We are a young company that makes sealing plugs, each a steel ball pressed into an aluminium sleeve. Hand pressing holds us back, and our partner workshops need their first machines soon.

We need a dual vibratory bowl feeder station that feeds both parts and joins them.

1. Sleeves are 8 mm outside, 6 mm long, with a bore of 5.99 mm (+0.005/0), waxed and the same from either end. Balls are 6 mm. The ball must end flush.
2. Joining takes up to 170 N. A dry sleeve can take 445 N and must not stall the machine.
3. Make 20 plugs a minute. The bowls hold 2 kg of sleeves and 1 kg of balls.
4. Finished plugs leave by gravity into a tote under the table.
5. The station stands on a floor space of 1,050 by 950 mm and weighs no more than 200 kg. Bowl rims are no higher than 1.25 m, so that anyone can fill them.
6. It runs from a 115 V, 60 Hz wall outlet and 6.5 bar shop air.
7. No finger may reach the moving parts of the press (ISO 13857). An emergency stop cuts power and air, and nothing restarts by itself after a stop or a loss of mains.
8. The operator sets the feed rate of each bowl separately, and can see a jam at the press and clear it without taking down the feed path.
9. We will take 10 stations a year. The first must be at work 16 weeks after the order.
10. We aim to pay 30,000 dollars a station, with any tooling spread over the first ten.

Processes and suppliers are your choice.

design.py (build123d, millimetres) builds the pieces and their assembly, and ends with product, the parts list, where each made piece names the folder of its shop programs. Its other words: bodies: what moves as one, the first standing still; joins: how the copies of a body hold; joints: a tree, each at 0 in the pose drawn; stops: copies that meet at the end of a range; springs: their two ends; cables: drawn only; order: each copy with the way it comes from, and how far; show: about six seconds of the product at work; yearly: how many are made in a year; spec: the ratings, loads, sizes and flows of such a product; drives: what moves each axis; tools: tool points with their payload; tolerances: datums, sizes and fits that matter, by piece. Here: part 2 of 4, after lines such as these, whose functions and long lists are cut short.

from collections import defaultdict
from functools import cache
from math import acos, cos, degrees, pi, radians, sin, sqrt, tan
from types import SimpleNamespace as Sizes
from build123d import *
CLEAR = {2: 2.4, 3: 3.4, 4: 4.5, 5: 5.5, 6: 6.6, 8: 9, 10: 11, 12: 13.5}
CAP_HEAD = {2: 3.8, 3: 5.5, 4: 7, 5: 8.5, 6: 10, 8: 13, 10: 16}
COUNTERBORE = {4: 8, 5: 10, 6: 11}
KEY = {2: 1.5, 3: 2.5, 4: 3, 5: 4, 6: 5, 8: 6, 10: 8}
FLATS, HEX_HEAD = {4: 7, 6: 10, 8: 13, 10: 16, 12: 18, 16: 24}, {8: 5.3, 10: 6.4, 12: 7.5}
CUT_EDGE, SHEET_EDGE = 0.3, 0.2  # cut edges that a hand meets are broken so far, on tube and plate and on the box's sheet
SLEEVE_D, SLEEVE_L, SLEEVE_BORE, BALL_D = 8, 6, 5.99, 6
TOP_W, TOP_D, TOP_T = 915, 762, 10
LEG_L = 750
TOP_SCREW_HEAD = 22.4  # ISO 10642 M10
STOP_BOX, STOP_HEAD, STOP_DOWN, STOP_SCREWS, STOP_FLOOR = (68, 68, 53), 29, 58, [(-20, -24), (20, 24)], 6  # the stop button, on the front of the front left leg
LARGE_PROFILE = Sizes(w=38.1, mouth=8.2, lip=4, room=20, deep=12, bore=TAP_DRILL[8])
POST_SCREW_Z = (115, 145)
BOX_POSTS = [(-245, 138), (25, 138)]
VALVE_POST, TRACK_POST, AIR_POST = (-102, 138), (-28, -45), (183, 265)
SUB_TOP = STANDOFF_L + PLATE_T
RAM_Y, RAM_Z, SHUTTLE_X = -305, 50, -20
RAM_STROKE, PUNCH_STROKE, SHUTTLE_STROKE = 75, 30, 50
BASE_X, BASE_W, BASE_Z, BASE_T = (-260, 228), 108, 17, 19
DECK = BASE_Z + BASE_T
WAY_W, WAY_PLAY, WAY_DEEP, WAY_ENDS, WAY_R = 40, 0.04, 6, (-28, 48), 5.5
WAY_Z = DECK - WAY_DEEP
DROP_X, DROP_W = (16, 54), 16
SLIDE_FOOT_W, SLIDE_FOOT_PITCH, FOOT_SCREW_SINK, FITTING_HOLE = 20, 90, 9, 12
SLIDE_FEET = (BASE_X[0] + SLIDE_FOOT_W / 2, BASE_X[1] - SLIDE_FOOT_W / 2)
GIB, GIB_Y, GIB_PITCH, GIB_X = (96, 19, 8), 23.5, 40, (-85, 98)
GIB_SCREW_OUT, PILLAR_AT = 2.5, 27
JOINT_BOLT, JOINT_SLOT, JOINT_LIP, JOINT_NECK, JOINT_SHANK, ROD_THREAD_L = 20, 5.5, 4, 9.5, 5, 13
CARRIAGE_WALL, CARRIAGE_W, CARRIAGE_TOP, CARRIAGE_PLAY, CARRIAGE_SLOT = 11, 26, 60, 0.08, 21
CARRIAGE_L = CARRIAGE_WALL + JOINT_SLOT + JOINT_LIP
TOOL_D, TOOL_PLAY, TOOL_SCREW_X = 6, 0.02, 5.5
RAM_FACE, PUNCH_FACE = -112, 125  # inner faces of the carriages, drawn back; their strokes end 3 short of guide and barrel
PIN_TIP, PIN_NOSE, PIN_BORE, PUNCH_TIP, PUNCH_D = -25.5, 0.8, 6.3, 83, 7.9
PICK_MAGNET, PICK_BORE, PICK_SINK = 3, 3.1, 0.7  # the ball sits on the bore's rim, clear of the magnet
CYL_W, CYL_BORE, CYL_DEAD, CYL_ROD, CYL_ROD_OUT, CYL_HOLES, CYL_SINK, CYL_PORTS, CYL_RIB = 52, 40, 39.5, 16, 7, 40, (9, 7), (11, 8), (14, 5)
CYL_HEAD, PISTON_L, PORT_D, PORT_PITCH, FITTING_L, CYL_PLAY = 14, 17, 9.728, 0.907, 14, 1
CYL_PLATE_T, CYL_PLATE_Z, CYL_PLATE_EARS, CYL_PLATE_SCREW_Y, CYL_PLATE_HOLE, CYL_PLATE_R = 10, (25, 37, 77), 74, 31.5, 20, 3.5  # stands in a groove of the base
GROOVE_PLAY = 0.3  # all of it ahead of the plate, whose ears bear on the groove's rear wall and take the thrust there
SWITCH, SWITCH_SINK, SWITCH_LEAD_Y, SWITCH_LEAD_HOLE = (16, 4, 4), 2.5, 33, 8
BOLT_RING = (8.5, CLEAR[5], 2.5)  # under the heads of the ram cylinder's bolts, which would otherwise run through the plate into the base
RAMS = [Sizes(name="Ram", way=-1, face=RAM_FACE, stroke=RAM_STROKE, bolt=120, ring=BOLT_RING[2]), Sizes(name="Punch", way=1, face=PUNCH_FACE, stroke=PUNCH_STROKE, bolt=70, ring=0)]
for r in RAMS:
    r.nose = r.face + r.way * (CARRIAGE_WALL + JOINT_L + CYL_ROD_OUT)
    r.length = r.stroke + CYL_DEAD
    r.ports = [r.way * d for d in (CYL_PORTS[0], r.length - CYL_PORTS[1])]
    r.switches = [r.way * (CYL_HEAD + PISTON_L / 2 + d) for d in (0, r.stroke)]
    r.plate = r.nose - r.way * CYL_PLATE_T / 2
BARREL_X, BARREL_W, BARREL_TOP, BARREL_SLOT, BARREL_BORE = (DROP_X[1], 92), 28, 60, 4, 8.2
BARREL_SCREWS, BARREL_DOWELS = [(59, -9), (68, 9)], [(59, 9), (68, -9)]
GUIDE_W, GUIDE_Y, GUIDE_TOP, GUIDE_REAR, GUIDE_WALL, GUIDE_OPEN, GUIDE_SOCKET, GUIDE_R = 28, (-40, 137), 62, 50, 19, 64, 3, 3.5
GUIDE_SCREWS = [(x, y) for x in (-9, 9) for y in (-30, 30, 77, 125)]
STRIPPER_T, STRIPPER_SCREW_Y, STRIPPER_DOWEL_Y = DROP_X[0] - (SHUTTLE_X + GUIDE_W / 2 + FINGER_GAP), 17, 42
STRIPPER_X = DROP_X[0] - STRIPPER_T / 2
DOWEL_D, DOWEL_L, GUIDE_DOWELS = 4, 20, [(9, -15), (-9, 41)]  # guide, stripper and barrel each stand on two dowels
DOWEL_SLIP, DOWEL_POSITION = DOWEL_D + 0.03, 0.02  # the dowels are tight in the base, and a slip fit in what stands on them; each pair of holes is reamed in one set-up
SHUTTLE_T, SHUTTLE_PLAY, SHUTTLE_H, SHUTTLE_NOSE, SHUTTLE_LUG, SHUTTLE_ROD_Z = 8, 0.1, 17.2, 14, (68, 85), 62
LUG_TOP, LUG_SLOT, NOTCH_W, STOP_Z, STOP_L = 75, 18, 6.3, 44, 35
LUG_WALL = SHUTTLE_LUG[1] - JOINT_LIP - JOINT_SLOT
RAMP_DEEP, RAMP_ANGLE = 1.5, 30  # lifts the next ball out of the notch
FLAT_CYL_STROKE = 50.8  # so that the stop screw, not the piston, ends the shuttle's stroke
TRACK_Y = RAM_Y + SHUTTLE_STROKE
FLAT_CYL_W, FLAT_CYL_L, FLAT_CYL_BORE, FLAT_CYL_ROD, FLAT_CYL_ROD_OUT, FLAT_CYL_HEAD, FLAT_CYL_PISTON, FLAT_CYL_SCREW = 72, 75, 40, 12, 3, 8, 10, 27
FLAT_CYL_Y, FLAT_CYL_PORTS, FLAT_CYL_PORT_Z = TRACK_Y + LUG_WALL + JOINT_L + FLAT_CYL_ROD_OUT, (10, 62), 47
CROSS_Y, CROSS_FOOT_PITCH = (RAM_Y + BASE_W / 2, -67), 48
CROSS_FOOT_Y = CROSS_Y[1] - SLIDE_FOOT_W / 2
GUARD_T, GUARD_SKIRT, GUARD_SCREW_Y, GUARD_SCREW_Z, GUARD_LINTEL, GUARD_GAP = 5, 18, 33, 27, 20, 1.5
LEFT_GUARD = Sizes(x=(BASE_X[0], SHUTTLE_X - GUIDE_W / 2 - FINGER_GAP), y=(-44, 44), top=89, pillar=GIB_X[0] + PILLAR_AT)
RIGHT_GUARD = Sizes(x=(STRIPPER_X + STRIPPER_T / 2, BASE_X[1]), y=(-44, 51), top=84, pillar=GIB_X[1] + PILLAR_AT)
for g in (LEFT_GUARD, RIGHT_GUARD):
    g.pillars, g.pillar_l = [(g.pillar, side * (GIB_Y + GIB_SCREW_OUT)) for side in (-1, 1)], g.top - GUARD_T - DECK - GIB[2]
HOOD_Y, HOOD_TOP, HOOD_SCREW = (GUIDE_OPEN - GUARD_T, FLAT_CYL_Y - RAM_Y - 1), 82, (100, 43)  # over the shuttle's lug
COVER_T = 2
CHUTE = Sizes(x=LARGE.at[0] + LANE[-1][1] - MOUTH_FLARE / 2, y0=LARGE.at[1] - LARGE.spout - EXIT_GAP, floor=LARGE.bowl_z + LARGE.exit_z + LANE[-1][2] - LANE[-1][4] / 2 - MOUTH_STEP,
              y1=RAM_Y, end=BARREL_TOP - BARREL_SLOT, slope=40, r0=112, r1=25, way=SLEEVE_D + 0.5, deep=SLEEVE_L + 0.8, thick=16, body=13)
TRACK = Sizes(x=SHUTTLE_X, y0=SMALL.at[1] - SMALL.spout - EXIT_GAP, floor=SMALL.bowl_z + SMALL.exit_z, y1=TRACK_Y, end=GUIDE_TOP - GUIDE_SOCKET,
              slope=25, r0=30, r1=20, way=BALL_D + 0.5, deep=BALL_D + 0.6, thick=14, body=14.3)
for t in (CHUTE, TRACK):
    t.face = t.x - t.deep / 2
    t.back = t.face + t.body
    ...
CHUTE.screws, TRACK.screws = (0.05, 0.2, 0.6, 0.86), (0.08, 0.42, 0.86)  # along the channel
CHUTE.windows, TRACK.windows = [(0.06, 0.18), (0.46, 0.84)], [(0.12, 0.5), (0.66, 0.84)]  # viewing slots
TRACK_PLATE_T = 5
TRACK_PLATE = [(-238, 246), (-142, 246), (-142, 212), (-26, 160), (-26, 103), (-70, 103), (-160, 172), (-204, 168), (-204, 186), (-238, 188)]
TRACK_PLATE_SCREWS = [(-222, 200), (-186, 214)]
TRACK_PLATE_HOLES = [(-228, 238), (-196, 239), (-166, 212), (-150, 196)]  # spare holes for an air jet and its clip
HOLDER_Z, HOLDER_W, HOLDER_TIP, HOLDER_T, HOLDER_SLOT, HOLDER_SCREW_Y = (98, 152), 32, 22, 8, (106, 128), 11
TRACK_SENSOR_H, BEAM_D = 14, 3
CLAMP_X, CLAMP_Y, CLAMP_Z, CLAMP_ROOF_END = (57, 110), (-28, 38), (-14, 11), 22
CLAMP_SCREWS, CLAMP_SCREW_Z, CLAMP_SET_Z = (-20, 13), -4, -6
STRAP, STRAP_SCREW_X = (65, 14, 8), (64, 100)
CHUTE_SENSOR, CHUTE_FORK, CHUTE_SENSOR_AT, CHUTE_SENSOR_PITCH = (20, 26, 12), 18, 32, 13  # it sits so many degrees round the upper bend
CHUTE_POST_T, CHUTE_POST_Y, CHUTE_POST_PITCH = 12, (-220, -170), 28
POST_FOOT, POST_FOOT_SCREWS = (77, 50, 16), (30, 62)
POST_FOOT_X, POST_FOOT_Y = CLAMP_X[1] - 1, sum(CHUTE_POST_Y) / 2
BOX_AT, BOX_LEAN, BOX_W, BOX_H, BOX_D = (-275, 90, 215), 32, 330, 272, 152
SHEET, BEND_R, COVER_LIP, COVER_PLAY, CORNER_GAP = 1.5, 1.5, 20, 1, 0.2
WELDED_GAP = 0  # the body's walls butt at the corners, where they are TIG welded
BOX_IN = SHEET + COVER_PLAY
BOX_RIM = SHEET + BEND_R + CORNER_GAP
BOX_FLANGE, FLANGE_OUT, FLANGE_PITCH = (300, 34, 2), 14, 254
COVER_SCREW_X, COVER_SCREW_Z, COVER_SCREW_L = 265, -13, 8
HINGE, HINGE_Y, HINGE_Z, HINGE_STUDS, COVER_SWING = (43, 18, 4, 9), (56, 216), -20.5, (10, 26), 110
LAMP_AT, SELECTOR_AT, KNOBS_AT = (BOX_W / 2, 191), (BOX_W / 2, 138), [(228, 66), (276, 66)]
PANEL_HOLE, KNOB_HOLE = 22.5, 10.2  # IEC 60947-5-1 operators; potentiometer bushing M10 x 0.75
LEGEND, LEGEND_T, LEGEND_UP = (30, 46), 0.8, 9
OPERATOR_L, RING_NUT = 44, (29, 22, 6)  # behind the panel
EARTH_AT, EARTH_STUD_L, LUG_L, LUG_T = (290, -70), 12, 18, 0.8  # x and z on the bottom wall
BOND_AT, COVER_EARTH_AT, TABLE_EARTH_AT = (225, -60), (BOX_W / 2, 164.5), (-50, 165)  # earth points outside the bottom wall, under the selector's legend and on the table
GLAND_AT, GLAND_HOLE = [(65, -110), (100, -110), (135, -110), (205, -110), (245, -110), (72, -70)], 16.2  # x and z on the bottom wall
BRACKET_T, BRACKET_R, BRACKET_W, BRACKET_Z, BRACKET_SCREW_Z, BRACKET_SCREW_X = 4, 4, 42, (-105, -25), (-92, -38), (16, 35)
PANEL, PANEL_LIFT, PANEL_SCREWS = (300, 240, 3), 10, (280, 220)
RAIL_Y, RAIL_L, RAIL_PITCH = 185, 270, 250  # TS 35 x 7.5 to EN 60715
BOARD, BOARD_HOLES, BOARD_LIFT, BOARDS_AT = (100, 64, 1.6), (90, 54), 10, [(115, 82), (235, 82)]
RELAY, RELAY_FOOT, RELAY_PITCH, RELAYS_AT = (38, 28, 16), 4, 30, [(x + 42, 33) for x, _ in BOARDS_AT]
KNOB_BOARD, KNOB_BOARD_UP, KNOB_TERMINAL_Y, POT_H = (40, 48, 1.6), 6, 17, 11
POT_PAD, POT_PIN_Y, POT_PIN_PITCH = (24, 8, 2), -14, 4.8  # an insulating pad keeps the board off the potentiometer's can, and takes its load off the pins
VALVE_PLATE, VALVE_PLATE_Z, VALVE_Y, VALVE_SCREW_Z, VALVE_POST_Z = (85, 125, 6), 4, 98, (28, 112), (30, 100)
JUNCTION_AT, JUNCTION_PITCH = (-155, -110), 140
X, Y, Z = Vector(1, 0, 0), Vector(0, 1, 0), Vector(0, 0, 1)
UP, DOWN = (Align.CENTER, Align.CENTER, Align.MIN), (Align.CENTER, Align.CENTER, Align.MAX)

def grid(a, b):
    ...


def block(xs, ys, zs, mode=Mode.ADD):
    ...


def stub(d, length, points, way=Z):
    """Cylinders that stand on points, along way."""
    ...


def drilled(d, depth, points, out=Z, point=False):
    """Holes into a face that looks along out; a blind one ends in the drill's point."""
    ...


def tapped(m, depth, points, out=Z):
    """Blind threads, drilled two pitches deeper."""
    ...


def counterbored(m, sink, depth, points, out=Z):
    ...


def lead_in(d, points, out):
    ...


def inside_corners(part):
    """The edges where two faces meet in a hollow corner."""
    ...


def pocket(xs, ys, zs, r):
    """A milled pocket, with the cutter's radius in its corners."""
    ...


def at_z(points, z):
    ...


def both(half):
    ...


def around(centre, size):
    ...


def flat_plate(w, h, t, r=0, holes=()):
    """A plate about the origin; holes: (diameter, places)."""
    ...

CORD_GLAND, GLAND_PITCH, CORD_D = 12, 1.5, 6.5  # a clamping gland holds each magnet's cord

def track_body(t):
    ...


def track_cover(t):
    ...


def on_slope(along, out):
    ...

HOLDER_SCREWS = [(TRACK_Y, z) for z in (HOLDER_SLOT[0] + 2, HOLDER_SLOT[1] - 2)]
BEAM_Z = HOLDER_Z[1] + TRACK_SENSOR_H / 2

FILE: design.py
def make_track():
    with BuildPart() as track:
        add(track_body(TRACK))
        drilled(5, TRACK.body, at_z(TRACK_PLATE_SCREWS, TRACK.body))
        drilled(3, TRACK.body - TRACK.deep, at_z(HOLDER_SCREWS, TRACK.body))
        drilled(BEAM_D, TRACK.thick, [(TRACK_Y + TRACK.thick / 2, BEAM_Z, TRACK.deep / 2)], Vector(1, 0, 0))
    return track.part


def make_track_cover():
    return track_cover(TRACK)


def make_track_plate():
    """Carries the small track from the post behind the shuttle's cylinder."""
    with BuildPart() as plate:
        with BuildSketch() as outline:
            Polygon(*reversed(TRACK_PLATE), align=None)
            fillet(outline.vertices(), 2)
        extrude(amount=TRACK_PLATE_T, dir=Z)
        drilled(CLEAR[5], TRACK_PLATE_T, at_z(TRACK_PLATE_SCREWS, TRACK_PLATE_T))
        drilled(CLEAR[6], TRACK_PLATE_T, [(TRACK_POST[1], z, TRACK_PLATE_T) for z in POST_SCREW_Z])
        drilled(CLEAR[4], TRACK_PLATE_T, at_z(TRACK_PLATE_HOLES, TRACK_PLATE_T))
    return plate.part


def make_sensor_holder():
    low, high = HOLDER_Z
    with BuildPart() as holder:
        with BuildSketch():
            with Locations((TRACK_Y, 0)):
                Polygon((-HOLDER_TIP / 2, low), (HOLDER_TIP / 2, low), (HOLDER_W / 2, HOLDER_SLOT[1]), (HOLDER_W / 2, high), (-HOLDER_W / 2, high), (-HOLDER_W / 2, HOLDER_SLOT[1]), align=None)
            with Locations((TRACK_Y, sum(HOLDER_SLOT) / 2)):
                SlotCenterToCenter(HOLDER_SLOT[1] - HOLDER_SLOT[0], CLEAR[3], rotation=90, mode=Mode.SUBTRACT)
        extrude(amount=HOLDER_T)
        tapped(3, 8, [(TRACK_Y + y, high, HOLDER_T / 2) for y in both(HOLDER_SCREW_Y)], Y)
    return holder.part


CLAMP_SLOT = (CHUTE.face - COVER_T - 0.3, CHUTE.back)


def make_chute_clamp():
    """A saddle over the chute; two set screws press the chute against its right leg."""
    rest = CHUTE.thick / 2
    with BuildPart() as clamp:
        block(CLAMP_X, CLAMP_Y, CLAMP_Z)
        block(CLAMP_SLOT, CLAMP_Y, (CLAMP_Z[0], rest), Mode.SUBTRACT)
        block(CLAMP_X, (CLAMP_ROOF_END, CLAMP_Y[1]), (rest, CLAMP_Z[1]), Mode.SUBTRACT)
        tapped(6, 12, [(CLAMP_X[1], y, CLAMP_SCREW_Z) for y in CLAMP_SCREWS], X)
        drilled(5, CLAMP_SLOT[0] - CLAMP_X[0], [(CLAMP_X[0], y, CLAMP_SET_Z) for y in CLAMP_SCREWS], -X)
        tapped(4, 10, [(x, CLAMP_Y[1] - STRAP[1] / 2, rest) for x in STRAP_SCREW_X])
    return clamp.part


def make_chute_strap():
    with BuildPart() as strap:
        block((CLAMP_X[0], CLAMP_X[0] + STRAP[0]), both(STRAP[1] / 2), (0, STRAP[2]))
        counterbored(4, 3.5, STRAP[2], [(x, 0, STRAP[2]) for x in STRAP_SCREW_X])
    return strap.part


POST_FOOT_TOP = SUB_TOP + POST_FOOT[2]


def make_chute_post():
    """Built lying down like the tracks; its top follows the chute's slope."""
    front, back = CHUTE_POST_Y
    peak = on_slope(CLAMP_ROOF_END, CLAMP_Z[1])
    slope = tan(radians(CHUTE.slope))
    with BuildPart() as post:
        with BuildSketch():
            Polygon((front, POST_FOOT_TOP), (back, POST_FOOT_TOP), (back, peak[1] - (back - peak[0]) / slope), peak, (front, peak[1] - (peak[0] - front) * slope), align=None)
        extrude(amount=CHUTE_POST_T)
        drilled(CLEAR[6], CHUTE_POST_T, [(*on_slope(y, CLAMP_SCREW_Z), CHUTE_POST_T) for y in CLAMP_SCREWS])
        tapped(6, 14, [(POST_FOOT_Y + y, POST_FOOT_TOP, CHUTE_POST_T / 2) for y in both(CHUTE_POST_PITCH / 2)], -Y)
    return post.part


def make_post_foot():
    w, d, t = POST_FOOT
    with BuildPart() as foot:
        block((0, w), both(d / 2), (0, t))
        drilled(CLEAR[6], t, [(x, 0, t) for x in POST_FOOT_SCREWS])
        drilled(CLEAR[6], t, [(CHUTE_POST_T / 2 + 1, y, 0) for y in both(CHUTE_POST_PITCH / 2)], -Z)
        drilled(COUNTERBORE[6], 6.5, [(CHUTE_POST_T / 2 + 1, y, 0) for y in both(CHUTE_POST_PITCH / 2)], -Z)
    return foot.part


# ---- Slide. Its pieces are built with y = 0 on the ram line and z = 0 on the table.

GIB_SCREWS, GIB_PILLARS = [(k * GIB_PITCH, GIB_SCREW_OUT) for k in (-1, 0, 1)], [(x, GIB_SCREW_OUT) for x in both(PILLAR_AT)]
GIB_PLACES = [Pos(x, side * GIB_Y, DECK) * Rot(0, 0, 0 if side > 0 else 180) for x in GIB_X for side in (-1, 1)]
BASE_EDGE = 1
# Pockets in the base: x, y, z and corner radius. Those for the cylinders' ribs go right through, and leave room for the fittings
WAYS = [((r.nose + r.way * WAY_R, end), both((WAY_W + WAY_PLAY) / 2), (WAY_Z, DECK), WAY_R) for r, end in zip(RAMS, WAY_ENDS)]
CYL_BEDS = [((r.nose - r.way * (WAY_R + 1), end + r.way * 2 * WAY_R), both(CYL_W / 2 + CYL_PLAY), (RAM_Z - CYL_W / 2 - CYL_PLAY, DECK), WAY_R) for r, end in zip(RAMS, BASE_X)]
RIB_BEDS = [((r.nose - r.way * WAY_R, end + r.way * 2 * WAY_R), both(CYL_RIB[0] / 2 + CYL_PLAY), (BASE_Z, DECK), WAY_R) for r, end in zip(RAMS, BASE_X)]
PLATE_GROOVES = [((r.nose, r.nose - r.way * (CYL_PLATE_T + GROOVE_PLAY)), both(CYL_PLATE_EARS / 2 + CYL_PLATE_R + 0.5), (CYL_PLATE_Z[0], DECK), CYL_PLATE_R) for r in RAMS]
DOWELS = [(SHUTTLE_X + x, y, DECK) for x, y in GUIDE_DOWELS] + [(STRIPPER_X, y, DECK) for y in both(STRIPPER_DOWEL_Y)] + at_z(BARREL_DOWELS, WAY_Z)


def make_slide_base():
    with BuildPart() as base:
        block(BASE_X, both(BASE_W / 2), (BASE_Z, DECK))
        chamfer(base.faces().sort_by(Axis.Z)[-1].edges().filter_by(Axis.X), BASE_EDGE)
        for room in WAYS + CYL_BEDS + RIB_BEDS + PLATE_GROOVES:
            pocket(*room)
        pocket(DROP_X, both(DROP_W / 2), (BASE_Z, DECK), WAY_R)
        counterbored(6, FOOT_SCREW_SINK, BASE_T, [(x, y, DECK) for x in SLIDE_FEET for y in both(SLIDE_FOOT_PITCH / 2)])
        drilled(5, BASE_T, [(place * Pos(x, y)).position for place in GIB_PLACES for x, y in GIB_SCREWS])
        drilled(5, BASE_T, [(SHUTTLE_X + x, y, DECK) for x, y in GUIDE_SCREWS if y < BASE_W / 2])
        drilled(DOWEL_D, BASE_T, DOWELS)
        drilled(4, BASE_T, at_z(BARREL_SCREWS, DECK))
        drilled(5, BASE_T, [(STRIPPER_X, y, DECK) for y in both(STRIPPER_SCREW_Y)])
        for r in RAMS:
            drilled(5, BASE_T, [(r.plate, y, DECK) for y in both(CYL_PLATE_SCREW_Y)])
            drilled(SWITCH_LEAD_HOLE, BASE_T, [(r.nose + sum(r.ports) / 2, SWITCH_LEAD_Y, DECK)])
        for x, out in zip(BASE_X, (-X, X)):
            tapped(4, 13, [(x, y, GUARD_SCREW_Z) for y in both(GUARD_SCREW_Y)], out)
    return base.part


def foot_bar(length, pitch):
    with BuildPart() as foot:
        Box(SLIDE_FOOT_W, length, BASE_Z, align=UP)
        drilled(CLEAR[6], BASE_Z, [(0, y, BASE_Z) for y in both(pitch / 2)])
    return foot.part


def make_slide_foot():
    """The cylinder's rear fitting hangs through it"""
    with BuildPart() as foot:
        add(foot_bar(BASE_W, SLIDE_FOOT_PITCH))
        drilled(FITTING_HOLE, BASE_Z, [(RAMS[0].nose + RAMS[0].ports[1] - SLIDE_FEET[0], 0, BASE_Z)])
    return foot.part


def make_cylinder_plate():
    """Carries a cylinder by its nose"""
    bottom, ears, top = CYL_PLATE_Z
    with BuildPart() as plate:
        block(both(CYL_PLATE_T / 2), both(CYL_PLATE_EARS / 2), (bottom, ears))
        block(both(CYL_PLATE_T / 2), both(CYL_W / 2), (bottom, top))
        drilled(CYL_PLATE_HOLE, CYL_PLATE_T, [(CYL_PLATE_T / 2, 0, RAM_Z)], X)
        drilled(5, CYL_PLATE_T, [(CYL_PLATE_T / 2, y, RAM_Z + z) for y, z in grid(CYL_HOLES / 2, CYL_HOLES / 2)], X)
        drilled(CLEAR[5], ears - bottom, [(0, y, ears) for y in both(CYL_PLATE_SCREW_Y)])
    return plate.part


def make_bolt_ring():
    """Lets a bolt of a stock length end level with the cylinder plate's face"""
    return make_ring(*BOLT_RING)


def make_cross_foot():
    return foot_bar(FLAT_CYL_W, CROSS_FOOT_PITCH)


FLAT_CYL_SCREWS = [(x, FLAT_CYL_L / 2) for x in both(FLAT_CYL_SCREW)]


def make_cross_plate():
    """Runs back from the base, under the shuttle and its cylinder."""
    with BuildPart() as plate:
        block(both(FLAT_CYL_W / 2), [y - RAM_Y for y in CROSS_Y], (BASE_Z, DECK))
        drilled(5, BASE_T, [(x, y, DECK) for x, y in GUIDE_SCREWS if y > BASE_W / 2])
        drilled(CLEAR[6], BASE_T, [(x, FLAT_CYL_Y - RAM_Y + y, DECK) for x, y in FLAT_CYL_SCREWS])
        counterbored(6, FOOT_SCREW_SINK, BASE_T, [(x, CROSS_FOOT_Y - RAM_Y, DECK) for x in both(CROSS_FOOT_PITCH / 2)])
    return plate.part


def make_gib():
    with BuildPart() as gib:
        Box(*GIB, align=UP)
        drilled(CLEAR[5], GIB[2], at_z(GIB_SCREWS, GIB[2]))
        drilled(4, GIB[2], at_z(GIB_PILLARS, GIB[2]))
    return gib.part


# The carriage's T-slot: room for the bolt's head, and for its neck
CARRIAGE_POCKETS = [((CARRIAGE_WALL, CARRIAGE_WALL + JOINT_SLOT), both(CARRIAGE_SLOT / 2), (RAM_Z - FLATS[8] / 2 - 2, CARRIAGE_TOP), 2.7),
                    ((CARRIAGE_WALL + 1, CARRIAGE_L + JOINT_LIP), both(JOINT_NECK / 2), (RAM_Z - JOINT_NECK / 2, CARRIAGE_TOP), 2.7)]


def make_carriage():
    """The tool leaves its face at x = 0; the rod's bolt drops into the other end."""
    with BuildPart() as carriage:
        block((0, CARRIAGE_L), both((WAY_W - CARRIAGE_PLAY) / 2), (WAY_Z, DECK - CARRIAGE_PLAY))
        block((0, CARRIAGE_L), both(CARRIAGE_W / 2), (WAY_Z, CARRIAGE_TOP))
        for room in CARRIAGE_POCKETS:
            pocket(*room)
        drilled(TOOL_D, CARRIAGE_WALL, [(0, 0, RAM_Z)], -X)
        lead_in(TOOL_D, [(0, 0, RAM_Z)], -X)
        drilled(4, CARRIAGE_TOP - RAM_Z, [(TOOL_SCREW_X, 0, CARRIAGE_TOP)])
    return carriage.part


SHANK_L, TOOL_EDGE = CARRIAGE_WALL, 0.4
PIN_L = PIN_TIP - RAM_FACE
PUNCH_L = PUNCH_FACE - PUNCH_TIP


def turned(profile):
    with BuildPart() as tool:
        with BuildSketch(Plane.XZ):
            Polygon(*profile, (0, profile[-1][1]), (0, profile[0][1]), align=None)
        revolve(axis=Axis.Z)
    return tool.part


def make_ram_pin():
    """The magnet in its nose picks a ball out of the shuttle and carries it across the drop hole; the nose is the press's anvil."""
    r, c = (TOOL_D - TOOL_PLAY) / 2, TOOL_EDGE
    with BuildPart() as pin:
        add(turned([(r - c, -SHANK_L), (r, c - SHANK_L), (r, PIN_L - PIN_NOSE), (r - PIN_NOSE, PIN_L)]))
        drilled(PICK_BORE, PICK_SINK + PICK_MAGNET, [(0, 0, PIN_L)], point=True)
    return pin.part


def make_punch():
    r, p, c = (TOOL_D - TOOL_PLAY) / 2, PUNCH_D / 2, TOOL_EDGE
    return turned([(r - c, 1 - SHANK_L), (r, 1 + c - SHANK_L), (r, 0), (p, 0), (p, PUNCH_L - c), (p - c, PUNCH_L)])


ROOT_R = 0.5  # against cracks in the quench
BARREL_SEAT = (CHUTE.face - COVER_T - ROOT_R, CHUTE.back + ROOT_R)
BARREL_WINDOW, WINDOW_R = (SLEEVE_L + 1.4, SLEEVE_D + 1.4), 1.6  # the round corners are the cutter's


def make_barrel():
    """A sleeve drops from the chute into the bore, ahead of the punch."""
    with BuildPart() as barrel:
        block(BARREL_X, both(BARREL_W / 2 - 0.1), (WAY_Z, BARREL_TOP))
        block(BARREL_SEAT, both(BARREL_W), (BARREL_TOP - BARREL_SLOT, BARREL_TOP), Mode.SUBTRACT)
        fillet(inside_corners(barrel.part), ROOT_R)
        drilled(BARREL_BORE, BARREL_X[1] - BARREL_X[0], [(BARREL_X[1], 0, RAM_Z)], X)
        lead_in(BARREL_BORE, [(BARREL_X[1], 0, RAM_Z)], X)
        pocket(around(CHUTE.x, BARREL_WINDOW[0]), both(BARREL_WINDOW[1] / 2), (RAM_Z, BARREL_TOP), WINDOW_R)
        drilled(CLEAR[4], BARREL_TOP - WAY_Z, at_z(BARREL_SCREWS, BARREL_TOP))
        drilled(DOWEL_SLIP, BARREL_TOP - WAY_Z, at_z(BARREL_DOWELS, BARREL_TOP))
    return barrel.part


STRIPPER_TOP, STRIPPER_SINK = RIGHT_GUARD.top - GUARD_T, 5.5


def make_stripper():
    """Steadies the ram's pin, and wipes the finished part off its magnet."""
    with BuildPart() as plate:
        block(both(STRIPPER_T / 2), both(BASE_W / 2 - BASE_EDGE), (DECK, STRIPPER_TOP))
        drilled(PIN_BORE, STRIPPER_T, [(STRIPPER_T / 2, 0, RAM_Z)], X)
        lead_in(PIN_BORE, [(-STRIPPER_T / 2, 0, RAM_Z)], -X)
        counterbored(5, STRIPPER_SINK, STRIPPER_TOP - DECK, [(0, y, STRIPPER_TOP) for y in both(STRIPPER_SCREW_Y)])
        drilled(DOWEL_SLIP, STRIPPER_TOP - DECK, [(0, y, STRIPPER_TOP) for y in both(STRIPPER_DOWEL_Y)])
        tapped(4, 9, [(0, y, STRIPPER_TOP) for y in both(GUARD_SCREW_Y)])
    return plate.part


GUIDE_SLOT, GUIDE_WINDOW, SOCKET_PLAY = SHUTTLE_T + SHUTTLE_PLAY, BALL_D + 1.2, 0.1
# The socket holds the track's foot over the window both ways; a groove at each side clears the foot's corners
SOCKET_X, SOCKET_RELIEF = (TRACK.face - COVER_T - SHUTTLE_X - SOCKET_PLAY, TRACK.back - SHUTTLE_X + SOCKET_PLAY), 3.6
TRACK_SOCKET = [(SOCKET_X, around(SHUTTLE_STROKE, TRACK.thick + 2 * SOCKET_PLAY))]
TRACK_SOCKET += [((x, x + way * SOCKET_RELIEF), around(SHUTTLE_STROKE, TRACK.thick + SOCKET_RELIEF)) for x, way in zip(SOCKET_X, (1, -1))]
GUIDE_CEILING = DECK + SHUTTLE_H + SHUTTLE_PLAY


def make_shuttle_guide():
    with BuildPart() as guide:
        block(both(GUIDE_W / 2), GUIDE_Y, (DECK, GUIDE_TOP))
        pocket(both(GUIDE_SLOT / 2), (GUIDE_Y[0] + GUIDE_WALL, GUIDE_Y[1] + GUIDE_SLOT), (DECK, GUIDE_CEILING), GUIDE_R)
        block(both(GUIDE_W), (GUIDE_OPEN, GUIDE_Y[1]), (GUIDE_REAR, GUIDE_TOP), Mode.SUBTRACT)
        for xs, ys in TRACK_SOCKET:
            pocket(xs, ys, (TRACK.end, GUIDE_TOP), WINDOW_R)
        pocket(both(GUIDE_WINDOW / 2), around(SHUTTLE_STROKE, GUIDE_WINDOW), (DECK, GUIDE_TOP), WINDOW_R)
        drilled(PIN_BORE, GUIDE_W, [(GUIDE_W / 2, 0, RAM_Z)], X)
        lead_in(PIN_BORE, [(-GUIDE_W / 2, 0, RAM_Z)], -X)
        drilled(DOWEL_SLIP, GUIDE_TOP - DECK, at_z(GUIDE_DOWELS, GUIDE_TOP))
        drilled(6, GUIDE_WALL + 1, [(0, GUIDE_Y[0], STOP_Z)], -Y)
        drilled(CLEAR[5], GUIDE_TOP - DECK, at_z(GUIDE_SCREWS, GUIDE_TOP))
        drilled(4, GUIDE_W, [(GUIDE_W / 2, *HOOD_SCREW)], X)
    return guide.part


# The lug's T-slot: room for the bolt's head, and for its neck
LUG_POCKETS = [((LUG_WALL, LUG_WALL + JOINT_SLOT), around(SHUTTLE_ROD_Z, LUG_SLOT), (0, SHUTTLE_T), WINDOW_R),
               ((LUG_WALL + 1, SHUTTLE_LUG[1] + JOINT_LIP), around(SHUTTLE_ROD_Z, JOINT_NECK), (0, SHUTTLE_T), WINDOW_R)]


def shuttle_side():
    lug0, lug1 = SHUTTLE_LUG
    with BuildSketch() as side:
        Polygon((-SHUTTLE_NOSE, DECK), (lug1, DECK), (lug1, LUG_TOP), (lug0, LUG_TOP), (lug0, DECK + SHUTTLE_H), (-SHUTTLE_NOSE, DECK + SHUTTLE_H), align=None)
        fillet([v for v in side.vertices() if v.X == lug0 and v.Y < LUG_TOP], 3)
        with Locations((0, RAM_Z + NOTCH_W / 2)):
            SlotCenterToCenter(NOTCH_W, NOTCH_W, rotation=90, mode=Mode.SUBTRACT)
        with Locations((NOTCH_W / 2, DECK + SHUTTLE_H)):
            Polygon((0, 0), (0, -RAMP_DEEP), (RAMP_DEEP / tan(radians(RAMP_ANGLE)), 0), align=None, mode=Mode.SUBTRACT)
    return side.sketch


def make_shuttle():
    """Built lying down, its notch at x = 0. Its top edge holds back the queue while the notch is away."""
    with BuildPart() as shuttle:
        extrude(shuttle_side(), SHUTTLE_T)
        for room in LUG_POCKETS:
            pocket(*room)
    return shuttle.part


# ---- Guards: acrylic panels, cemented at their edges

def guard_side(g):
    return flat_plate(g.x[1] - g.x[0], g.top - GUARD_T - DECK, GUARD_T)


def guard_end(g):
    with BuildPart() as end:
        block(g.y, (GUARD_SKIRT, g.top), (0, GUARD_T))
        drilled(CLEAR[4], GUARD_T, [(y, GUARD_SCREW_Z, GUARD_T) for y in both(GUARD_SCREW_Y)])
    return end.part


def make_left_guard_side():
    return guard_side(LEFT_GUARD)


def make_right_guard_side():
    return guard_side(RIGHT_GUARD)


def make_left_guard_end():
    return guard_end(LEFT_GUARD)


def make_right_guard_end():
    return guard_end(RIGHT_GUARD)


def make_left_guard_top():
    g = LEFT_GUARD
    with BuildPart() as top:
        block(g.x, g.y, (0, GUARD_T))
        drilled(CLEAR[4], GUARD_T, at_z(g.pillars, GUARD_T))
    return top.part


def make_guard_lintel():
    """Closes the left guard above the carriage."""
    return flat_plate(LEFT_GUARD.y[1] - LEFT_GUARD.y[0] - 2 * GUARD_T, GUARD_LINTEL, GUARD_T)


GUARD_SPLIT = BARREL_SEAT[0] - GUARD_GAP


def make_right_guard_top():
    """Its notch for the chute is open to the left, so that the guard slides off to the right with the chute in place."""
    g = RIGHT_GUARD
    with BuildPart() as top:
        block((GUARD_SPLIT, g.x[1]), g.y, (0, GUARD_T))
        pocket((g.x[0], BARREL_SEAT[1] + GUARD_GAP), both(CHUTE.thick / 2 + GUARD_GAP), (0, GUARD_T), 2)
        drilled(CLEAR[4], GUARD_T, at_z(g.pillars, GUARD_T))
    return top.part


def make_press_lid():
    """Covers the press, and slides off to the front by itself, under the track's sensor holder."""
    with BuildPart() as lid:
        block((STRIPPER_X - STRIPPER_T / 2, GUARD_SPLIT - 0.5), RIGHT_GUARD.y, (0, GUARD_T))
        drilled(CLEAR[4], GUARD_T, [(STRIPPER_X, y, GUARD_T) for y in both(GUARD_SCREW_Y)])
    return lid.part


def make_hood_side():
    """Built lying down, like the shuttle"""
    with BuildPart() as side:
        block(HOOD_Y, (DECK, HOOD_TOP - GUARD_T), (0, GUARD_T))
        drilled(CLEAR[4], GUARD_T, [(*HOOD_SCREW, GUARD_T)])
    return side.part


def make_hood_top():
    return flat_plate(GUIDE_W + 2 * GUARD_T, HOOD_Y[1] - HOOD_Y[0], GUARD_T)


def make_hood_end():
    return flat_plate(GUIDE_W, HOOD_TOP - GUARD_T - GUIDE_TOP, GUARD_T)


# ---- Control box

def pan(w, h, deep, gap=CORNER_GAP):
    """A folded tray with its floor's outside on z = 0; the side walls, at both ends of x, close the corners."""
    bend = BEND_R + SHEET
    with BuildPart() as tray:
        for plane, width, length, extra in ((Plane.XZ, w, h, bend), (Plane.YZ, h, w, BEND_R - gap)):
            with BuildSketch(plane) as section:
                with Locations((0, deep)):
                    RectangleRounded(width, 2 * deep, bend)
                    RectangleRounded(width - 2 * SHEET, 2 * (deep - SHEET), BEND_R, mode=Mode.SUBTRACT)
                with Locations((0, 2 * deep)):
                    Rectangle(2 * width, 2 * deep, mode=Mode.SUBTRACT)
            extrude(amount=length / 2 - bend, both=True)
            with BuildSketch(plane):
                with Locations(*[(x, (deep + bend) / 2) for x in both((width - SHEET) / 2)]):
                    Rectangle(SHEET, deep - bend)
            extrude(amount=length / 2 - bend + extra, both=True)
        rim = [e for e in tray.edges().group_by(Axis.Z)[-1] if e.length > 2 * SHEET]
        corners = tray.edges().filter_by(Axis.Z).group_by(lambda e: e.center().length)[-1]
        chamfer(rim + corners, SHEET_EDGE)
    return tray.part


BODY = (BOX_W - 2 * BOX_IN, BOX_H - 2 * BOX_IN, BOX_D - BOX_RIM)
BRACKET_X = [x - LARGE_PROFILE.w / 2 - BRACKET_T for x, _ in BOX_POSTS]
# Holes in the body, about the middle of its back: x across, z forward from the back
COVER_NUT = (COVER_SCREW_X - BOX_W / 2, BOX_D + COVER_SCREW_Z)
GLANDS = [(x - BOX_W / 2, BOX_D + z) for x, z in GLAND_AT]
BOX_SCREWS = [(x + a - BOX_AT[0] - BOX_W / 2, BOX_D + z) for x in BRACKET_X for a in BRACKET_SCREW_X for z in BRACKET_SCREW_Z]
PANEL_POSTS = grid(PANEL_SCREWS[0] / 2, PANEL_SCREWS[1] / 2)
HINGE_HOLES = [y + along - BOX_H / 2 for y in HINGE_Y for along in both(HINGE_STUDS[1] / 2)]

EARTH_HOLES = [(x - BOX_W / 2, -BODY[1] / 2, BOX_D + z) for x, z in (EARTH_AT, BOND_AT)]
CLINCH_HOLE, POST_HOLE = 5.4, {3: 4.2, 4: 7.1}


def make_box_body():
    """Stands on its bottom wall. Its four corner seams are welded shut and ground flush, so that the side walls carry the back and the cover."""
    w, h, deep = BODY
    with BuildPart() as body:
        add(pan(w, h, deep, WELDED_GAP))
        drilled(POST_HOLE[4], SHEET, at_z(PANEL_POSTS, SHEET))
        for side in (-1, 1):
            drilled(CLINCH_HOLE, SHEET, [(COVER_NUT[0], side * h / 2, COVER_NUT[1])], Y * side)
        drilled(GLAND_HOLE, SHEET, [(x, -h / 2, z) for x, z in GLANDS], -Y)
        drilled(CLEAR[4], SHEET, [(x, -h / 2, z) for x, z in BOX_SCREWS], -Y)
        drilled(4, SHEET, EARTH_HOLES, -Y)
        drilled(4, SHEET, [(-w / 2, y, BOX_D + HINGE_Z - HINGE_STUDS[0]) for y in HINGE_HOLES], -X)
    return body.part


def on_cover(point):
    """The cover is built face down."""
    return BOX_W / 2 - point[0], point[1] - BOX_H / 2


def make_box_cover():
    with BuildPart() as cover:
        add(pan(BOX_W, BOX_H, COVER_LIP))
        drilled(PANEL_HOLE, SHEET, [(*on_cover(p), SHEET) for p in (LAMP_AT, SELECTOR_AT)])
        drilled(KNOB_HOLE, SHEET, [(*on_cover(p), SHEET) for p in KNOBS_AT])
        drilled(4, SHEET, [(*on_cover(COVER_EARTH_AT), SHEET)])
        for side in (-1, 1):
            drilled(CLEAR[4], SHEET, [(-COVER_NUT[0], side * BOX_H / 2, -COVER_SCREW_Z)], Y * side)
        drilled(4, SHEET, [(BOX_W / 2, y, -HINGE_Z - HINGE_STUDS[0]) for y in HINGE_HOLES], X)
    return cover.part


def make_box_flange():
    """Welded to the box's back, above and below, for hanging it on a wall."""
    with BuildPart() as flange:
        add(flat_plate(*BOX_FLANGE, 3, [(CLEAR[6], [(x, (BOX_FLANGE[1] - FLANGE_OUT) / 2) for x in both(FLANGE_PITCH / 2)])]))
        chamfer([e for face in flange.faces().filter_by(Axis.Z) for e in face.outer_wire().edges()], CUT_EDGE)
    return flange.part


def make_hinge_packer():
    """Brings the box's wall level with the cover's lip"""
    return flat_plate(HINGE[0], 16, BOX_IN, 2, [(CLEAR[4], [(x, 0) for x in both(HINGE_STUDS[1] / 2)])])


def make_selector_legend():
    return flat_plate(LEGEND[0], LEGEND[1] + 4, LEGEND_T, 2, [(PANEL_HOLE, [(0, -LEGEND_UP)])])


def make_knob_legend():
    return flat_plate(LEGEND[0], LEGEND[1] - 6, LEGEND_T, 2, [(KNOB_HOLE, [(0, -LEGEND_UP)])])


RAIL_SCREWS = [(x, RAIL_Y - BOX_H / 2) for x in both(RAIL_PITCH / 2)]
RELAY_SCREWS = [(x - BOX_W / 2 + a, y - BOX_H / 2) for x, y in RELAYS_AT for a in both(RELAY_PITCH / 2)]
BOARD_POSTS = [(x - BOX_W / 2 + a, y - BOX_H / 2 + b) for x, y in BOARDS_AT for a, b in grid(BOARD_HOLES[0] / 2, BOARD_HOLES[1] / 2)]


def make_back_panel():
    """Carries the mounting rail and both feeder boards, and cools their relays"""
    return flat_plate(*PANEL, 4, [(CLEAR[4], PANEL_POSTS), (CLINCH_HOLE, RAIL_SCREWS), (3, RELAY_SCREWS), (POST_HOLE[3], BOARD_POSTS)])


def feeder_board():
    """The mains side of one magnet's half-wave control, with a fuse to suit that magnet"""
    return flat_plate(*BOARD, 0, [(3.2, grid(BOARD_HOLES[0] / 2, BOARD_HOLES[1] / 2))])


def make_feeder_board():
    return feeder_board()


def make_small_feeder_board():
    return feeder_board()


def make_knob_board():
    """Sits on the potentiometer's pins, with the timer that fires the magnet's relay, and a trimmer that the maker sets with the cover swung open"""
    return flat_plate(*KNOB_BOARD)


BOX = Plane(origin=BOX_AT, x_dir=X, z_dir=(0, -cos(radians(BOX_LEAN)), sin(radians(BOX_LEAN))))
# The bracket's frame: x back along the box's bottom, y up the box, z to the right
BRACKET = Plane(origin=BOX.from_local_coords((-BOX_AT[0], BOX_IN, 0)), x_dir=-BOX.z_dir, z_dir=X)


def on_bracket(y, z):
    return tuple(BRACKET.to_local_coords(Vector(0, y, z)))[:2]


BRACKET_BEND = BRACKET_R + BRACKET_T
BRACKET_FOOT = [on_bracket(BOX_POSTS[0][1] + y, POST_SCREW_Z[0] - 15) for y in both(LARGE_PROFILE.w / 2)]
BRACKET_WEB = [(-BRACKET_Z[0], -BRACKET_BEND), (-BRACKET_Z[1], -BRACKET_BEND), (-BRACKET_Z[1], -BRACKET_BEND - 18), *BRACKET_FOOT, (-BRACKET_Z[0], -BRACKET_BEND - 18)]
BRACKET_HOLES = [on_bracket(BOX_POSTS[0][1], z) for z in POST_SCREW_Z]


def make_box_bracket():
    with BuildPart() as bracket:
        with BuildSketch():
            Polygon(*BRACKET_WEB, align=None)
        extrude(amount=BRACKET_T, dir=Z)
        with BuildSketch(Plane.YZ.offset(-BRACKET_Z[1])):
            with Locations((-BRACKET_BEND, BRACKET_BEND)):
                Circle(BRACKET_BEND)
                Circle(BRACKET_R, mode=Mode.SUBTRACT)
                Rectangle(BRACKET_BEND, BRACKET_BEND, align=(Align.MIN, Align.MAX), mode=Mode.INTERSECT)
            with Locations((0, BRACKET_BEND)):
                Rectangle(BRACKET_T, BRACKET_W - BRACKET_BEND, align=(Align.MAX, Align.MIN))
        extrude(amount=BRACKET_Z[1] - BRACKET_Z[0])
        drilled(CLEAR[6], BRACKET_T, at_z(BRACKET_HOLES, BRACKET_T))
        drilled(4, BRACKET_T, [(-z, 0, a) for a in BRACKET_SCREW_X for z in BRACKET_SCREW_Z], Y)
    return bracket.part


VALVE_PLATE_Y = VALVE_POST[1] + LARGE_PROFILE.w / 2 - VALVE_PLATE[0] / 2


def make_valve_plate():
    middle = VALVE_PLATE_Z + VALVE_PLATE[1] / 2
    return flat_plate(*VALVE_PLATE, 3, [(CLEAR[6], [(VALVE_POST[1] - VALVE_PLATE_Y, z - middle) for z in VALVE_POST_Z]), (4, [(VALVE_Y - VALVE_PLATE_Y, z - middle) for z in VALVE_SCREW_Z])])


# ---- Bought parts

def socket(key, top, deep):
    with BuildSketch(Plane.XY.offset(top)) as hexagon:
        RegularPolygon(key / 2, 6, major_radius=False)
    extrude(hexagon.sketch, -deep, mode=Mode.SUBTRACT)


def hexagon(flats, z0, z1):
    with BuildSketch(Plane.XY.offset(z0)) as outline:
        RegularPolygon(flats / 2, 6, major_radius=False)
    extrude(outline.sketch, z1 - z0)


def shank(m, length):
    tip = min(0.12 * m, 0.6)
    return [(m / 2 - tip, -length), (m / 2, tip - length), (m / 2, 0)]


@cache
def make_cap_screw(m, length):
    head = CAP_HEAD[m] / 2
    with BuildPart() as screw:
        add(turned([*shank(m, length), (head, 0), (head, 0.9 * m), (head - 0.1 * m, m)]))
        socket(KEY[m], m, 0.55 * m)
    return screw.part


@cache
def make_button_screw(m, length):
    with BuildPart() as screw:
        add(turned([*shank(m, length), (0.95 * m, 0), (0.95 * m, 0.08 * m), (0.75 * m, 0.35 * m), (0.39 * m, 0.55 * m)]))
        socket(KEY[m] * 0.8, 0.55 * m, 0.35 * m)
    return screw.part


def make_top_screw():
    with BuildPart() as screw:
        add(turned([*shank(10, 25)[:2], (5, 5 - TOP_SCREW_HEAD / 2), (TOP_SCREW_HEAD / 2, 0)]))
        socket(6, 0, 4.4)
    return screw.part


def make_set_screw(m, length):
    with BuildPart() as screw:
        add(turned(shank(m, length)))
        socket(m / 2, 0, min(0.39 * length, 4))
    return screw.part


def make_hex_bolt(m, length):
    with BuildPart() as bolt:
        add(turned(shank(m, length)))
        hexagon(FLATS[m], 0, HEX_HEAD[m])
    return bolt.part


def make_thin_nut(m):
    with BuildPart() as nut:
        hexagon(FLATS[m], 0, m / 2)
        drilled(m, m, [(0, 0, m)])
    return nut.part


def make_ring(outer, bore, high, low=0):
    with BuildPart() as ring:
        stub(outer, high - low, [(0, 0, low)])
        drilled(bore, high - low, [(0, 0, high)])
    return ring.part


def make_clinch_nut():
    with BuildPart() as nut:
        stub(7.9, 2, [(0, 0, 0)])
        stub(CLINCH_HOLE, 0.9, [(0, 0, 0)], -Z)
        drilled(4, 3, [(0, 0, 2)])
    return nut.part


def make_t_nut():
    """Its top bears under the slot's lips."""
    with BuildPart() as nut:
        block(both(8), both(8), (-4, 0))
        chamfer(nut.faces().sort_by(Axis.Z)[0].edges().filter_by(Axis.Y), 2)
        block(both(3.9), both(8), (0, 3))
        drilled(6, 7, [(0, 0, 3)])
    return nut.part


LEG_Z = -TOP_T - LEG_L
FOOT_STUD = 70


def make_levelling_foot():
    with BuildPart() as foot:
        add(turned([(25, 0), (25, 6), (9, 14)]))
        hexagon(14, 14, 21)
        stub(10, FOOT_STUD - 21, [(0, 0, 21)])
    return foot.part


def make_rubber_foot(f):
    with BuildPart() as foot:
        Cylinder(f.foot_d / 2, f.foot_h, align=DOWN)
        fillet(foot.edges().sort_by(Axis.Z)[0], 1.5)
        stub(8, 12, [(0, 0, 0)])
    return foot.part


def make_magnet(f):
    """A laminated E core; the potted coil sits on its middle leg."""
    w, d, h = f.magnet
    with BuildPart() as magnet:
        with Locations((0, 0, h - f.coil[2] - 3)):
            Box(*f.coil, align=UP)
        fillet(magnet.edges().filter_by(Axis.Z), 8)
        Box(w, d, h, align=UP)
        for side in (-1, 1):
            block(both(w), (side * d / 6, side * f.coil[1] / 2), (h - 3, h), Mode.SUBTRACT)
        drilled(f.magnet_screw, 12, at_z(grid(*f.magnet_at), 0), -Z)
    return magnet.part


def make_armature(f):
    """The magnet's moving part."""
    w, d, t = f.armature
    with BuildPart() as bar:
        Box(w, d, t, align=UP)
        fillet(bar.edges().filter_by(Axis.Z), 2)
        drilled(f.jack, t, at_z(grid(*f.armature_at), t))
        drilled(4, 6, [(w / 2, y, t / 2) for y in (-0.4 * d, 0)], X, point=True)
    return bar.part


def make_pick_magnet():
    r, c = PICK_MAGNET / 2, 0.15
    return turned([(r - c, 0), (r, c), (r, PICK_MAGNET - c), (r - c, PICK_MAGNET)])


def make_fitting():
    with BuildPart() as fitting:
        add(turned([*shank(PORT_D, 5), (5.2, 0), (5.2, FITTING_L)]))
        drilled(4, FITTING_L - 2, [(0, 0, FITTING_L)])
        socket(3, 2, 7)
    return fitting.part


def make_pillar(length):
    with BuildPart() as pillar:
        add(turned(shank(4, 6)))
        hexagon(FLATS[4], 0, length)
        drilled(4, 10, [(0, 0, length)])
    return pillar.part


PORT_Z = -CYL_W / 2 - CYL_RIB[1]


def make_cylinder(r):
    """Its rod leaves the face at x = 0 toward -x; ports below, switch groove behind."""
    holes = grid(CYL_HOLES / 2, CYL_HOLES / 2)
    with BuildPart() as body:
        block((0, r.length), both(CYL_W / 2), both(CYL_W / 2))
        chamfer(body.edges().filter_by(Axis.X), 1.5)
        block((0, r.length), both(CYL_RIB[0] / 2), (PORT_Z, 0))
        drilled(CYL_BORE + 0.1, r.stroke + PISTON_L, [(CYL_HEAD, 0, 0)], -X)
        drilled(CYL_ROD + 0.1, CYL_HEAD, [(0, 0, 0)], -X)
        block((0, r.length), (r.way * (CYL_W / 2 - SWITCH_SINK), r.way * CYL_W), both(SWITCH[2] / 2), Mode.SUBTRACT)
        drilled(CLEAR[5], r.length, [(0, y, z) for y, z in holes], -X)
        for x, out in ((0, -X), (r.length, X)):
            drilled(*CYL_SINK, [(x, y, z) for y, z in holes], out)
        drilled(PORT_D, 7, [(abs(x), 0, PORT_Z) for x in r.ports], -Z)
    return body.part


def piston_rod(bore, piston_l, rod, length, out):
    """Drawn back; length: from the cylinder's face to the piston."""
    with BuildPart() as piston:
        stub(bore, piston_l, [(length, 0, 0)], X)
        stub(rod, length + out, [(-out, 0, 0)], X)
        drilled(8, ROD_THREAD_L, [(-out, 0, 0)], -X)
    return piston.part


def make_cylinder_rod(r):
    return piston_rod(CYL_BORE, PISTON_L, CYL_ROD, CYL_HEAD + r.stroke, CYL_ROD_OUT)


def make_flat_cylinder():
    """Round-topped, on a flat foot; its rod leaves the face at x = 0 toward -x."""
    half, foot = FLAT_CYL_W / 2, DECK - SHUTTLE_ROD_Z
    with BuildPart() as body:
        with BuildSketch(Plane.YZ):
            Circle(half)
            Rectangle(FLAT_CYL_W, half, align=(Align.CENTER, Align.MAX), mode=Mode.SUBTRACT)
            Rectangle(FLAT_CYL_W, -foot, align=(Align.CENTER, Align.MAX))
        extrude(amount=FLAT_CYL_L)
        chamfer(body.edges().filter_by(GeomType.CIRCLE), 1.5)
        drilled(FLAT_CYL_BORE + 0.1, FLAT_CYL_STROKE + FLAT_CYL_PISTON, [(FLAT_CYL_HEAD, 0, 0)], -X)
        drilled(FLAT_CYL_ROD + 0.1, FLAT_CYL_HEAD, [(0, 0, 0)], -X)
        drilled(6, 14, [(y, x, foot) for x, y in FLAT_CYL_SCREWS], -Z)
        block((0, FLAT_CYL_L), (half - SWITCH_SINK, FLAT_CYL_W), around(RAM_Z - SHUTTLE_ROD_Z, SWITCH[2]), Mode.SUBTRACT)
        stub(8, 14, [(x, -half, FLAT_CYL_PORT_Z - SHUTTLE_ROD_Z) for x in FLAT_CYL_PORTS], -Y)
        stub(7, 10, [(x, -half - 10, FLAT_CYL_PORT_Z - SHUTTLE_ROD_Z) for x in FLAT_CYL_PORTS], -Z)
    return body.part


def make_flat_cylinder_rod():
    return piston_rod(FLAT_CYL_BORE, FLAT_CYL_PISTON, FLAT_CYL_ROD, FLAT_CYL_HEAD + FLAT_CYL_STROKE, FLAT_CYL_ROD_OUT)


def make_box(size, r=1.0):
    with BuildPart() as case:
        Box(*size, align=UP)
        chamfer(case.faces().sort_by(Axis.Z)[-1].edges(), r)
    return case.part


def make_chute_sensor():
    """A fork that looks through the chute from top to bottom."""
    length, high, thick = CHUTE_SENSOR
    with BuildPart() as fork:
        block(both(length / 2), both(high / 2), (-CHUTE.body, thick))
        chamfer(fork.edges().filter_by(Axis.X), 1)
        block(both(length), both(CHUTE_FORK / 2), (-CHUTE.body, 0), Mode.SUBTRACT)
        drilled(CLEAR[3], thick, [(x, 0, thick) for x in both(CHUTE_SENSOR_PITCH / 2)])
    return fork.part


def make_track_sensor():
    """A fork that looks through the track; built in the track's frame."""
    with BuildPart() as fork:
        block(around(TRACK_Y, HOLDER_W), (HOLDER_Z[1], HOLDER_Z[1] + TRACK_SENSOR_H), (0, TRACK.body + HOLDER_T))
        chamfer(fork.edges().filter_by(Axis.Y), 1)
        block(around(TRACK_Y, TRACK.thick + 1), (0, TRACK.z0), (0, TRACK.body + 0.5), Mode.SUBTRACT)
        drilled(CLEAR[3], TRACK_SENSOR_H, [(TRACK_Y + y, HOLDER_Z[1] + TRACK_SENSOR_H, TRACK.body + HOLDER_T / 2) for y in both(HOLDER_SCREW_Y)], Y)
    return fork.part


VALVE_PITCH, VALVE_H, VALVE_PORTS = 22, 42, (-12, 12)


def make_valve_manifold():
    """Three valves lie across the base; their outlets look away from the plate."""
    with BuildPart() as manifold:
        Box(44, VALVE_SCREW_Z[1] - VALVE_SCREW_Z[0] + 14, 16, align=UP)
        with Locations(*[(0, k * VALVE_PITCH, 16) for k in (-1, 0, 1)]):
            Box(50, 18, VALVE_H - 24, align=UP)
        stub(9, 8, [(x, k * VALVE_PITCH, VALVE_H - 8) for k in (-1, 0, 1) for x in VALVE_PORTS])
        drilled(CLEAR[4], 16, [(0, y, 16) for y in both((VALVE_SCREW_Z[1] - VALVE_SCREW_Z[0]) / 2)])
    return manifold.part


AIR_OUTLET, DUMP_COIL = 62, (44, 128, 24)


def make_air_unit():
    """Lockable shut-off, filter, regulator and dump valve on a bracket, with a coupling plug for the shop's hose; y is up, z away from the post."""
    with BuildPart() as unit:
        block(both(19), (POST_SCREW_Z[0] - 60, POST_SCREW_Z[1] + 10), (0, 3))
        block((-30, AIR_OUTLET), (62, 100), (3, 45))
        block(around(DUMP_COIL[0], 22), (100, DUMP_COIL[1]), around(DUMP_COIL[2], 28))
        stub(14, 22, [(DUMP_COIL[0], 62, DUMP_COIL[2])], -Y)
        stub(36, 50, [(0, 62, 25)], -Y)
        stub(14, 8, [(0, 100, 36)], Y)
        stub(36, 14, [(0, 81, 45)])
        stub(16, 7, [(-30, 81, 25)], -X)
        stub(8, 30, [(-30, 81, 25)], -X)
        drilled(5, 30, [(-60, 81, 25)], -X)
        drilled(CLEAR[6], 3, [(0, z, 3) for z in POST_SCREW_Z])
    return unit.part


JUNCTION_PORTS = [15 * k - 52.5 for k in range(8)]


def make_junction_box():
    with BuildPart() as junction:
        add(make_box((JUNCTION_PITCH + 14, 30, 18)))
        stub(9, 8, [(x, 0, 18) for x in JUNCTION_PORTS])
        drilled(CLEAR[4], 18, [(x, 0, 18) for x in both(JUNCTION_PITCH / 2)])
    return junction.part


def make_gland(m):
    """Its cap nut squeezes a seal and a ring of claws onto the cord."""
    flats, cap, length, bore = {12: (15, 16.8, 22, CORD_D), 16: (19, 21.2, 25, 9)}[m]
    with BuildPart() as gland:
        add(turned([(m / 2, -8), (m / 2, 0), (0.4 * flats, 0), (0.4 * flats, 5.5), (cap / 2, 5.5), (cap / 2, length - 6), (0.4 * flats, length)]))
        hexagon(flats, 0, 3.5)
        drilled(bore, length + 8, [(0, 0, length)])
    return gland.part


RAIL_W, RAIL_H, RAIL_HAT = 35, 7.5, 27


def make_din_rail():
    with BuildPart() as rail:
        block(both(RAIL_L / 2), both(RAIL_HAT / 2), (0, RAIL_H))
        block(both(RAIL_L / 2), both(RAIL_W / 2), (RAIL_H - 1, RAIL_H))
        block(both(RAIL_L), both(RAIL_HAT / 2 - 1), (1, RAIL_H), Mode.SUBTRACT)
        drilled(CLEAR[4], 1, [(x, 0, 1) for x in both(RAIL_PITCH / 2)])
    return rail.part


# What clips on the rail: middle, width, height, depth
RAIL_UNITS = {"Breaker": (-122, 18, 84, 68), "Stop relay": (-100.5, 22, 78, 62), "Second stop relay": (-77.5, 22, 78, 62), "Power supply": (-45, 40, 90, 72), "Logic controller": (31, 108, 90, 55), "Terminal strip": (111, 46, 52, 40)}


def make_rail_unit(name):
    _, w, h, deep = RAIL_UNITS[name]
    with BuildPart() as unit:
        block(both(w / 2), both(h / 2), (3, RAIL_H + 0.7 * deep))
        block(both(w / 2), both(min(h / 2 - 8, 22.5)), (3, RAIL_H + deep))
        block(both(w), both(RAIL_W / 2), (RAIL_H - 1, RAIL_H), Mode.SUBTRACT)
        block(both(w), both(RAIL_HAT / 2 + 1), (0, RAIL_H), Mode.SUBTRACT)
    return unit.part


def make_solid_state_relay():
    """Switches one magnet"""
    w, h, deep = RELAY
    with BuildPart() as relay:
        block(both(w / 2), both(h / 2), (0, deep))
        fillet(relay.edges().filter_by(Axis.Z), 2)
        for side in (-1, 1):
            block((side * (RELAY_PITCH / 2 - 4), side * w), both(4), (RELAY_FOOT, deep), Mode.SUBTRACT)
        drilled(CLEAR[3], RELAY_FOOT, [(x, 0, RELAY_FOOT) for x in both(RELAY_PITCH / 2)])
    return relay.part


def operator(bezel=29):
    """The part of a panel operator that passes the 22.5 hole, with its terminals at the back."""
    return [(10.5, -OPERATOR_L), (10.5, -16), (11, -16), (11, 0), (bezel / 2, 0), (bezel / 2, 5)]


def make_lamp():
    with BuildPart() as lamp:
        with BuildSketch(Plane.XZ):
            with BuildLine():
                Polyline((0, 21), (0, -OPERATOR_L), *operator(32), (15, 6), (15, 14))
                TangentArc((0, 21), (15, 14), tangent=(1, 0))
            make_face()
        revolve(axis=Axis.Z)
    return lamp.part


def make_selector():
    with BuildPart() as selector:
        add(turned([*operator(30), (13.5, 8)]))
        drilled(12.1, 16, [(0, 0, 8)])
    return selector.part


def make_selector_knob():
    with BuildPart() as knob:
        with BuildSketch(Plane.XY.offset(12)):
            SlotOverall(36, 9, rotation=25)
        extrude(amount=15, taper=6)
        stub(25, 6, [(0, 0, 8)])
        stub(12, 16, [(0, 0, -8)])
    return knob.part


def make_stop_box():
    """Its gland looks down."""
    w, h, deep = STOP_BOX
    with BuildPart() as case:
        Box(w, h, deep, align=UP)
        fillet(case.edges().filter_by(Axis.Z), 6)
        stub(16, 18, [(0, -h / 2, deep / 2)], -Y)
        drilled(PANEL_HOLE, OPERATOR_L + 1, [(0, 0, deep)])
        counterbored(4, deep - STOP_FLOOR, deep, at_z(STOP_SCREWS, deep))
    return case.part


def make_stop_button():
    return turned([*operator(), (9, 5), (9, 16), (20, 16), (20, 24), (14, STOP_HEAD)])


def make_hinge_leaf(side):
    """Turns about y; side -1 lies on the box, 1 on the cover, both on the face below the knuckle."""
    length, w, t, knuckle = HINGE
    middle, ends = [both(length / 4 - 0.2)], [(way * length / 4, way * length / 2) for way in (-1, 1)]
    with BuildPart() as leaf:
        block((side * (knuckle / 2 + 0.3), side * w), both(length / 2), (-knuckle / 2, t - knuckle / 2))
        for ys in middle if side > 0 else ends:
            block((0, side * w), ys, (-knuckle / 2, t - knuckle / 2))
            stub(knuckle, abs(ys[1] - ys[0]), [(0, min(ys), 0)], Y)
        if side > 0:
            drilled(4.1, length, [(0, length / 2, 0)], Y)
        else:
            stub(4, length, [(0, -length / 2, 0)], Y)
        drilled(CLEAR[4], knuckle, [(side * HINGE_STUDS[0], y, knuckle / 2) for y in both(HINGE_STUDS[1] / 2)])
    return leaf.part


def make_pin(d, length):
    return turned([(d / 2, 0), (d / 2, length - 0.4), (d / 2 - 0.4, length)])


def make_nut():
    with BuildPart() as nut:
        hexagon(FLATS[4], 0, 3.2)
        drilled(4, 4, [(0, 0, 3.2)])
    return nut.part


def make_earth_lug():
    with BuildPart() as lug:
        stub(8, LUG_T, [(0, 0, 0)])
        block((0, LUG_L), both(2), (0, LUG_T))
        stub(4.4, 9, [(LUG_L, 0, 2.2)], -X)
        drilled(4.3, LUG_T, [(0, 0, LUG_T)])
    return lug.part


def make_potentiometer():
    with BuildPart() as pot:
        Cylinder(12, POT_H, align=DOWN)
        stub(10, 9, [(0, 0, 0)])
        block(both(POT_PIN_PITCH + 2), (POT_PIN_Y - 1.5, 0), (-4, -1.5))
        stub(1, POT_H + POT_PAD[2] - 4, [(k * POT_PIN_PITCH, POT_PIN_Y, -4) for k in (-1, 0, 1)], -Z)
        drilled(6.1, 15, [(0, 0, 9)])
    return pot.part


def make_potentiometer_shaft():
    return turned([(3, -6), (3, 22)])


def make_knob():
    with BuildPart() as knob:
        add(turned([(13, 10), (13, 13), (11.5, 14), (11, 26), (9.5, 27)]))
        with PolarLocations(12, 12), Locations((0, 0, 15)):
            Cylinder(1.6, 12, align=UP, mode=Mode.SUBTRACT)
        drilled(6, 12, [(0, 0, 10)], -Z)
    return knob.part
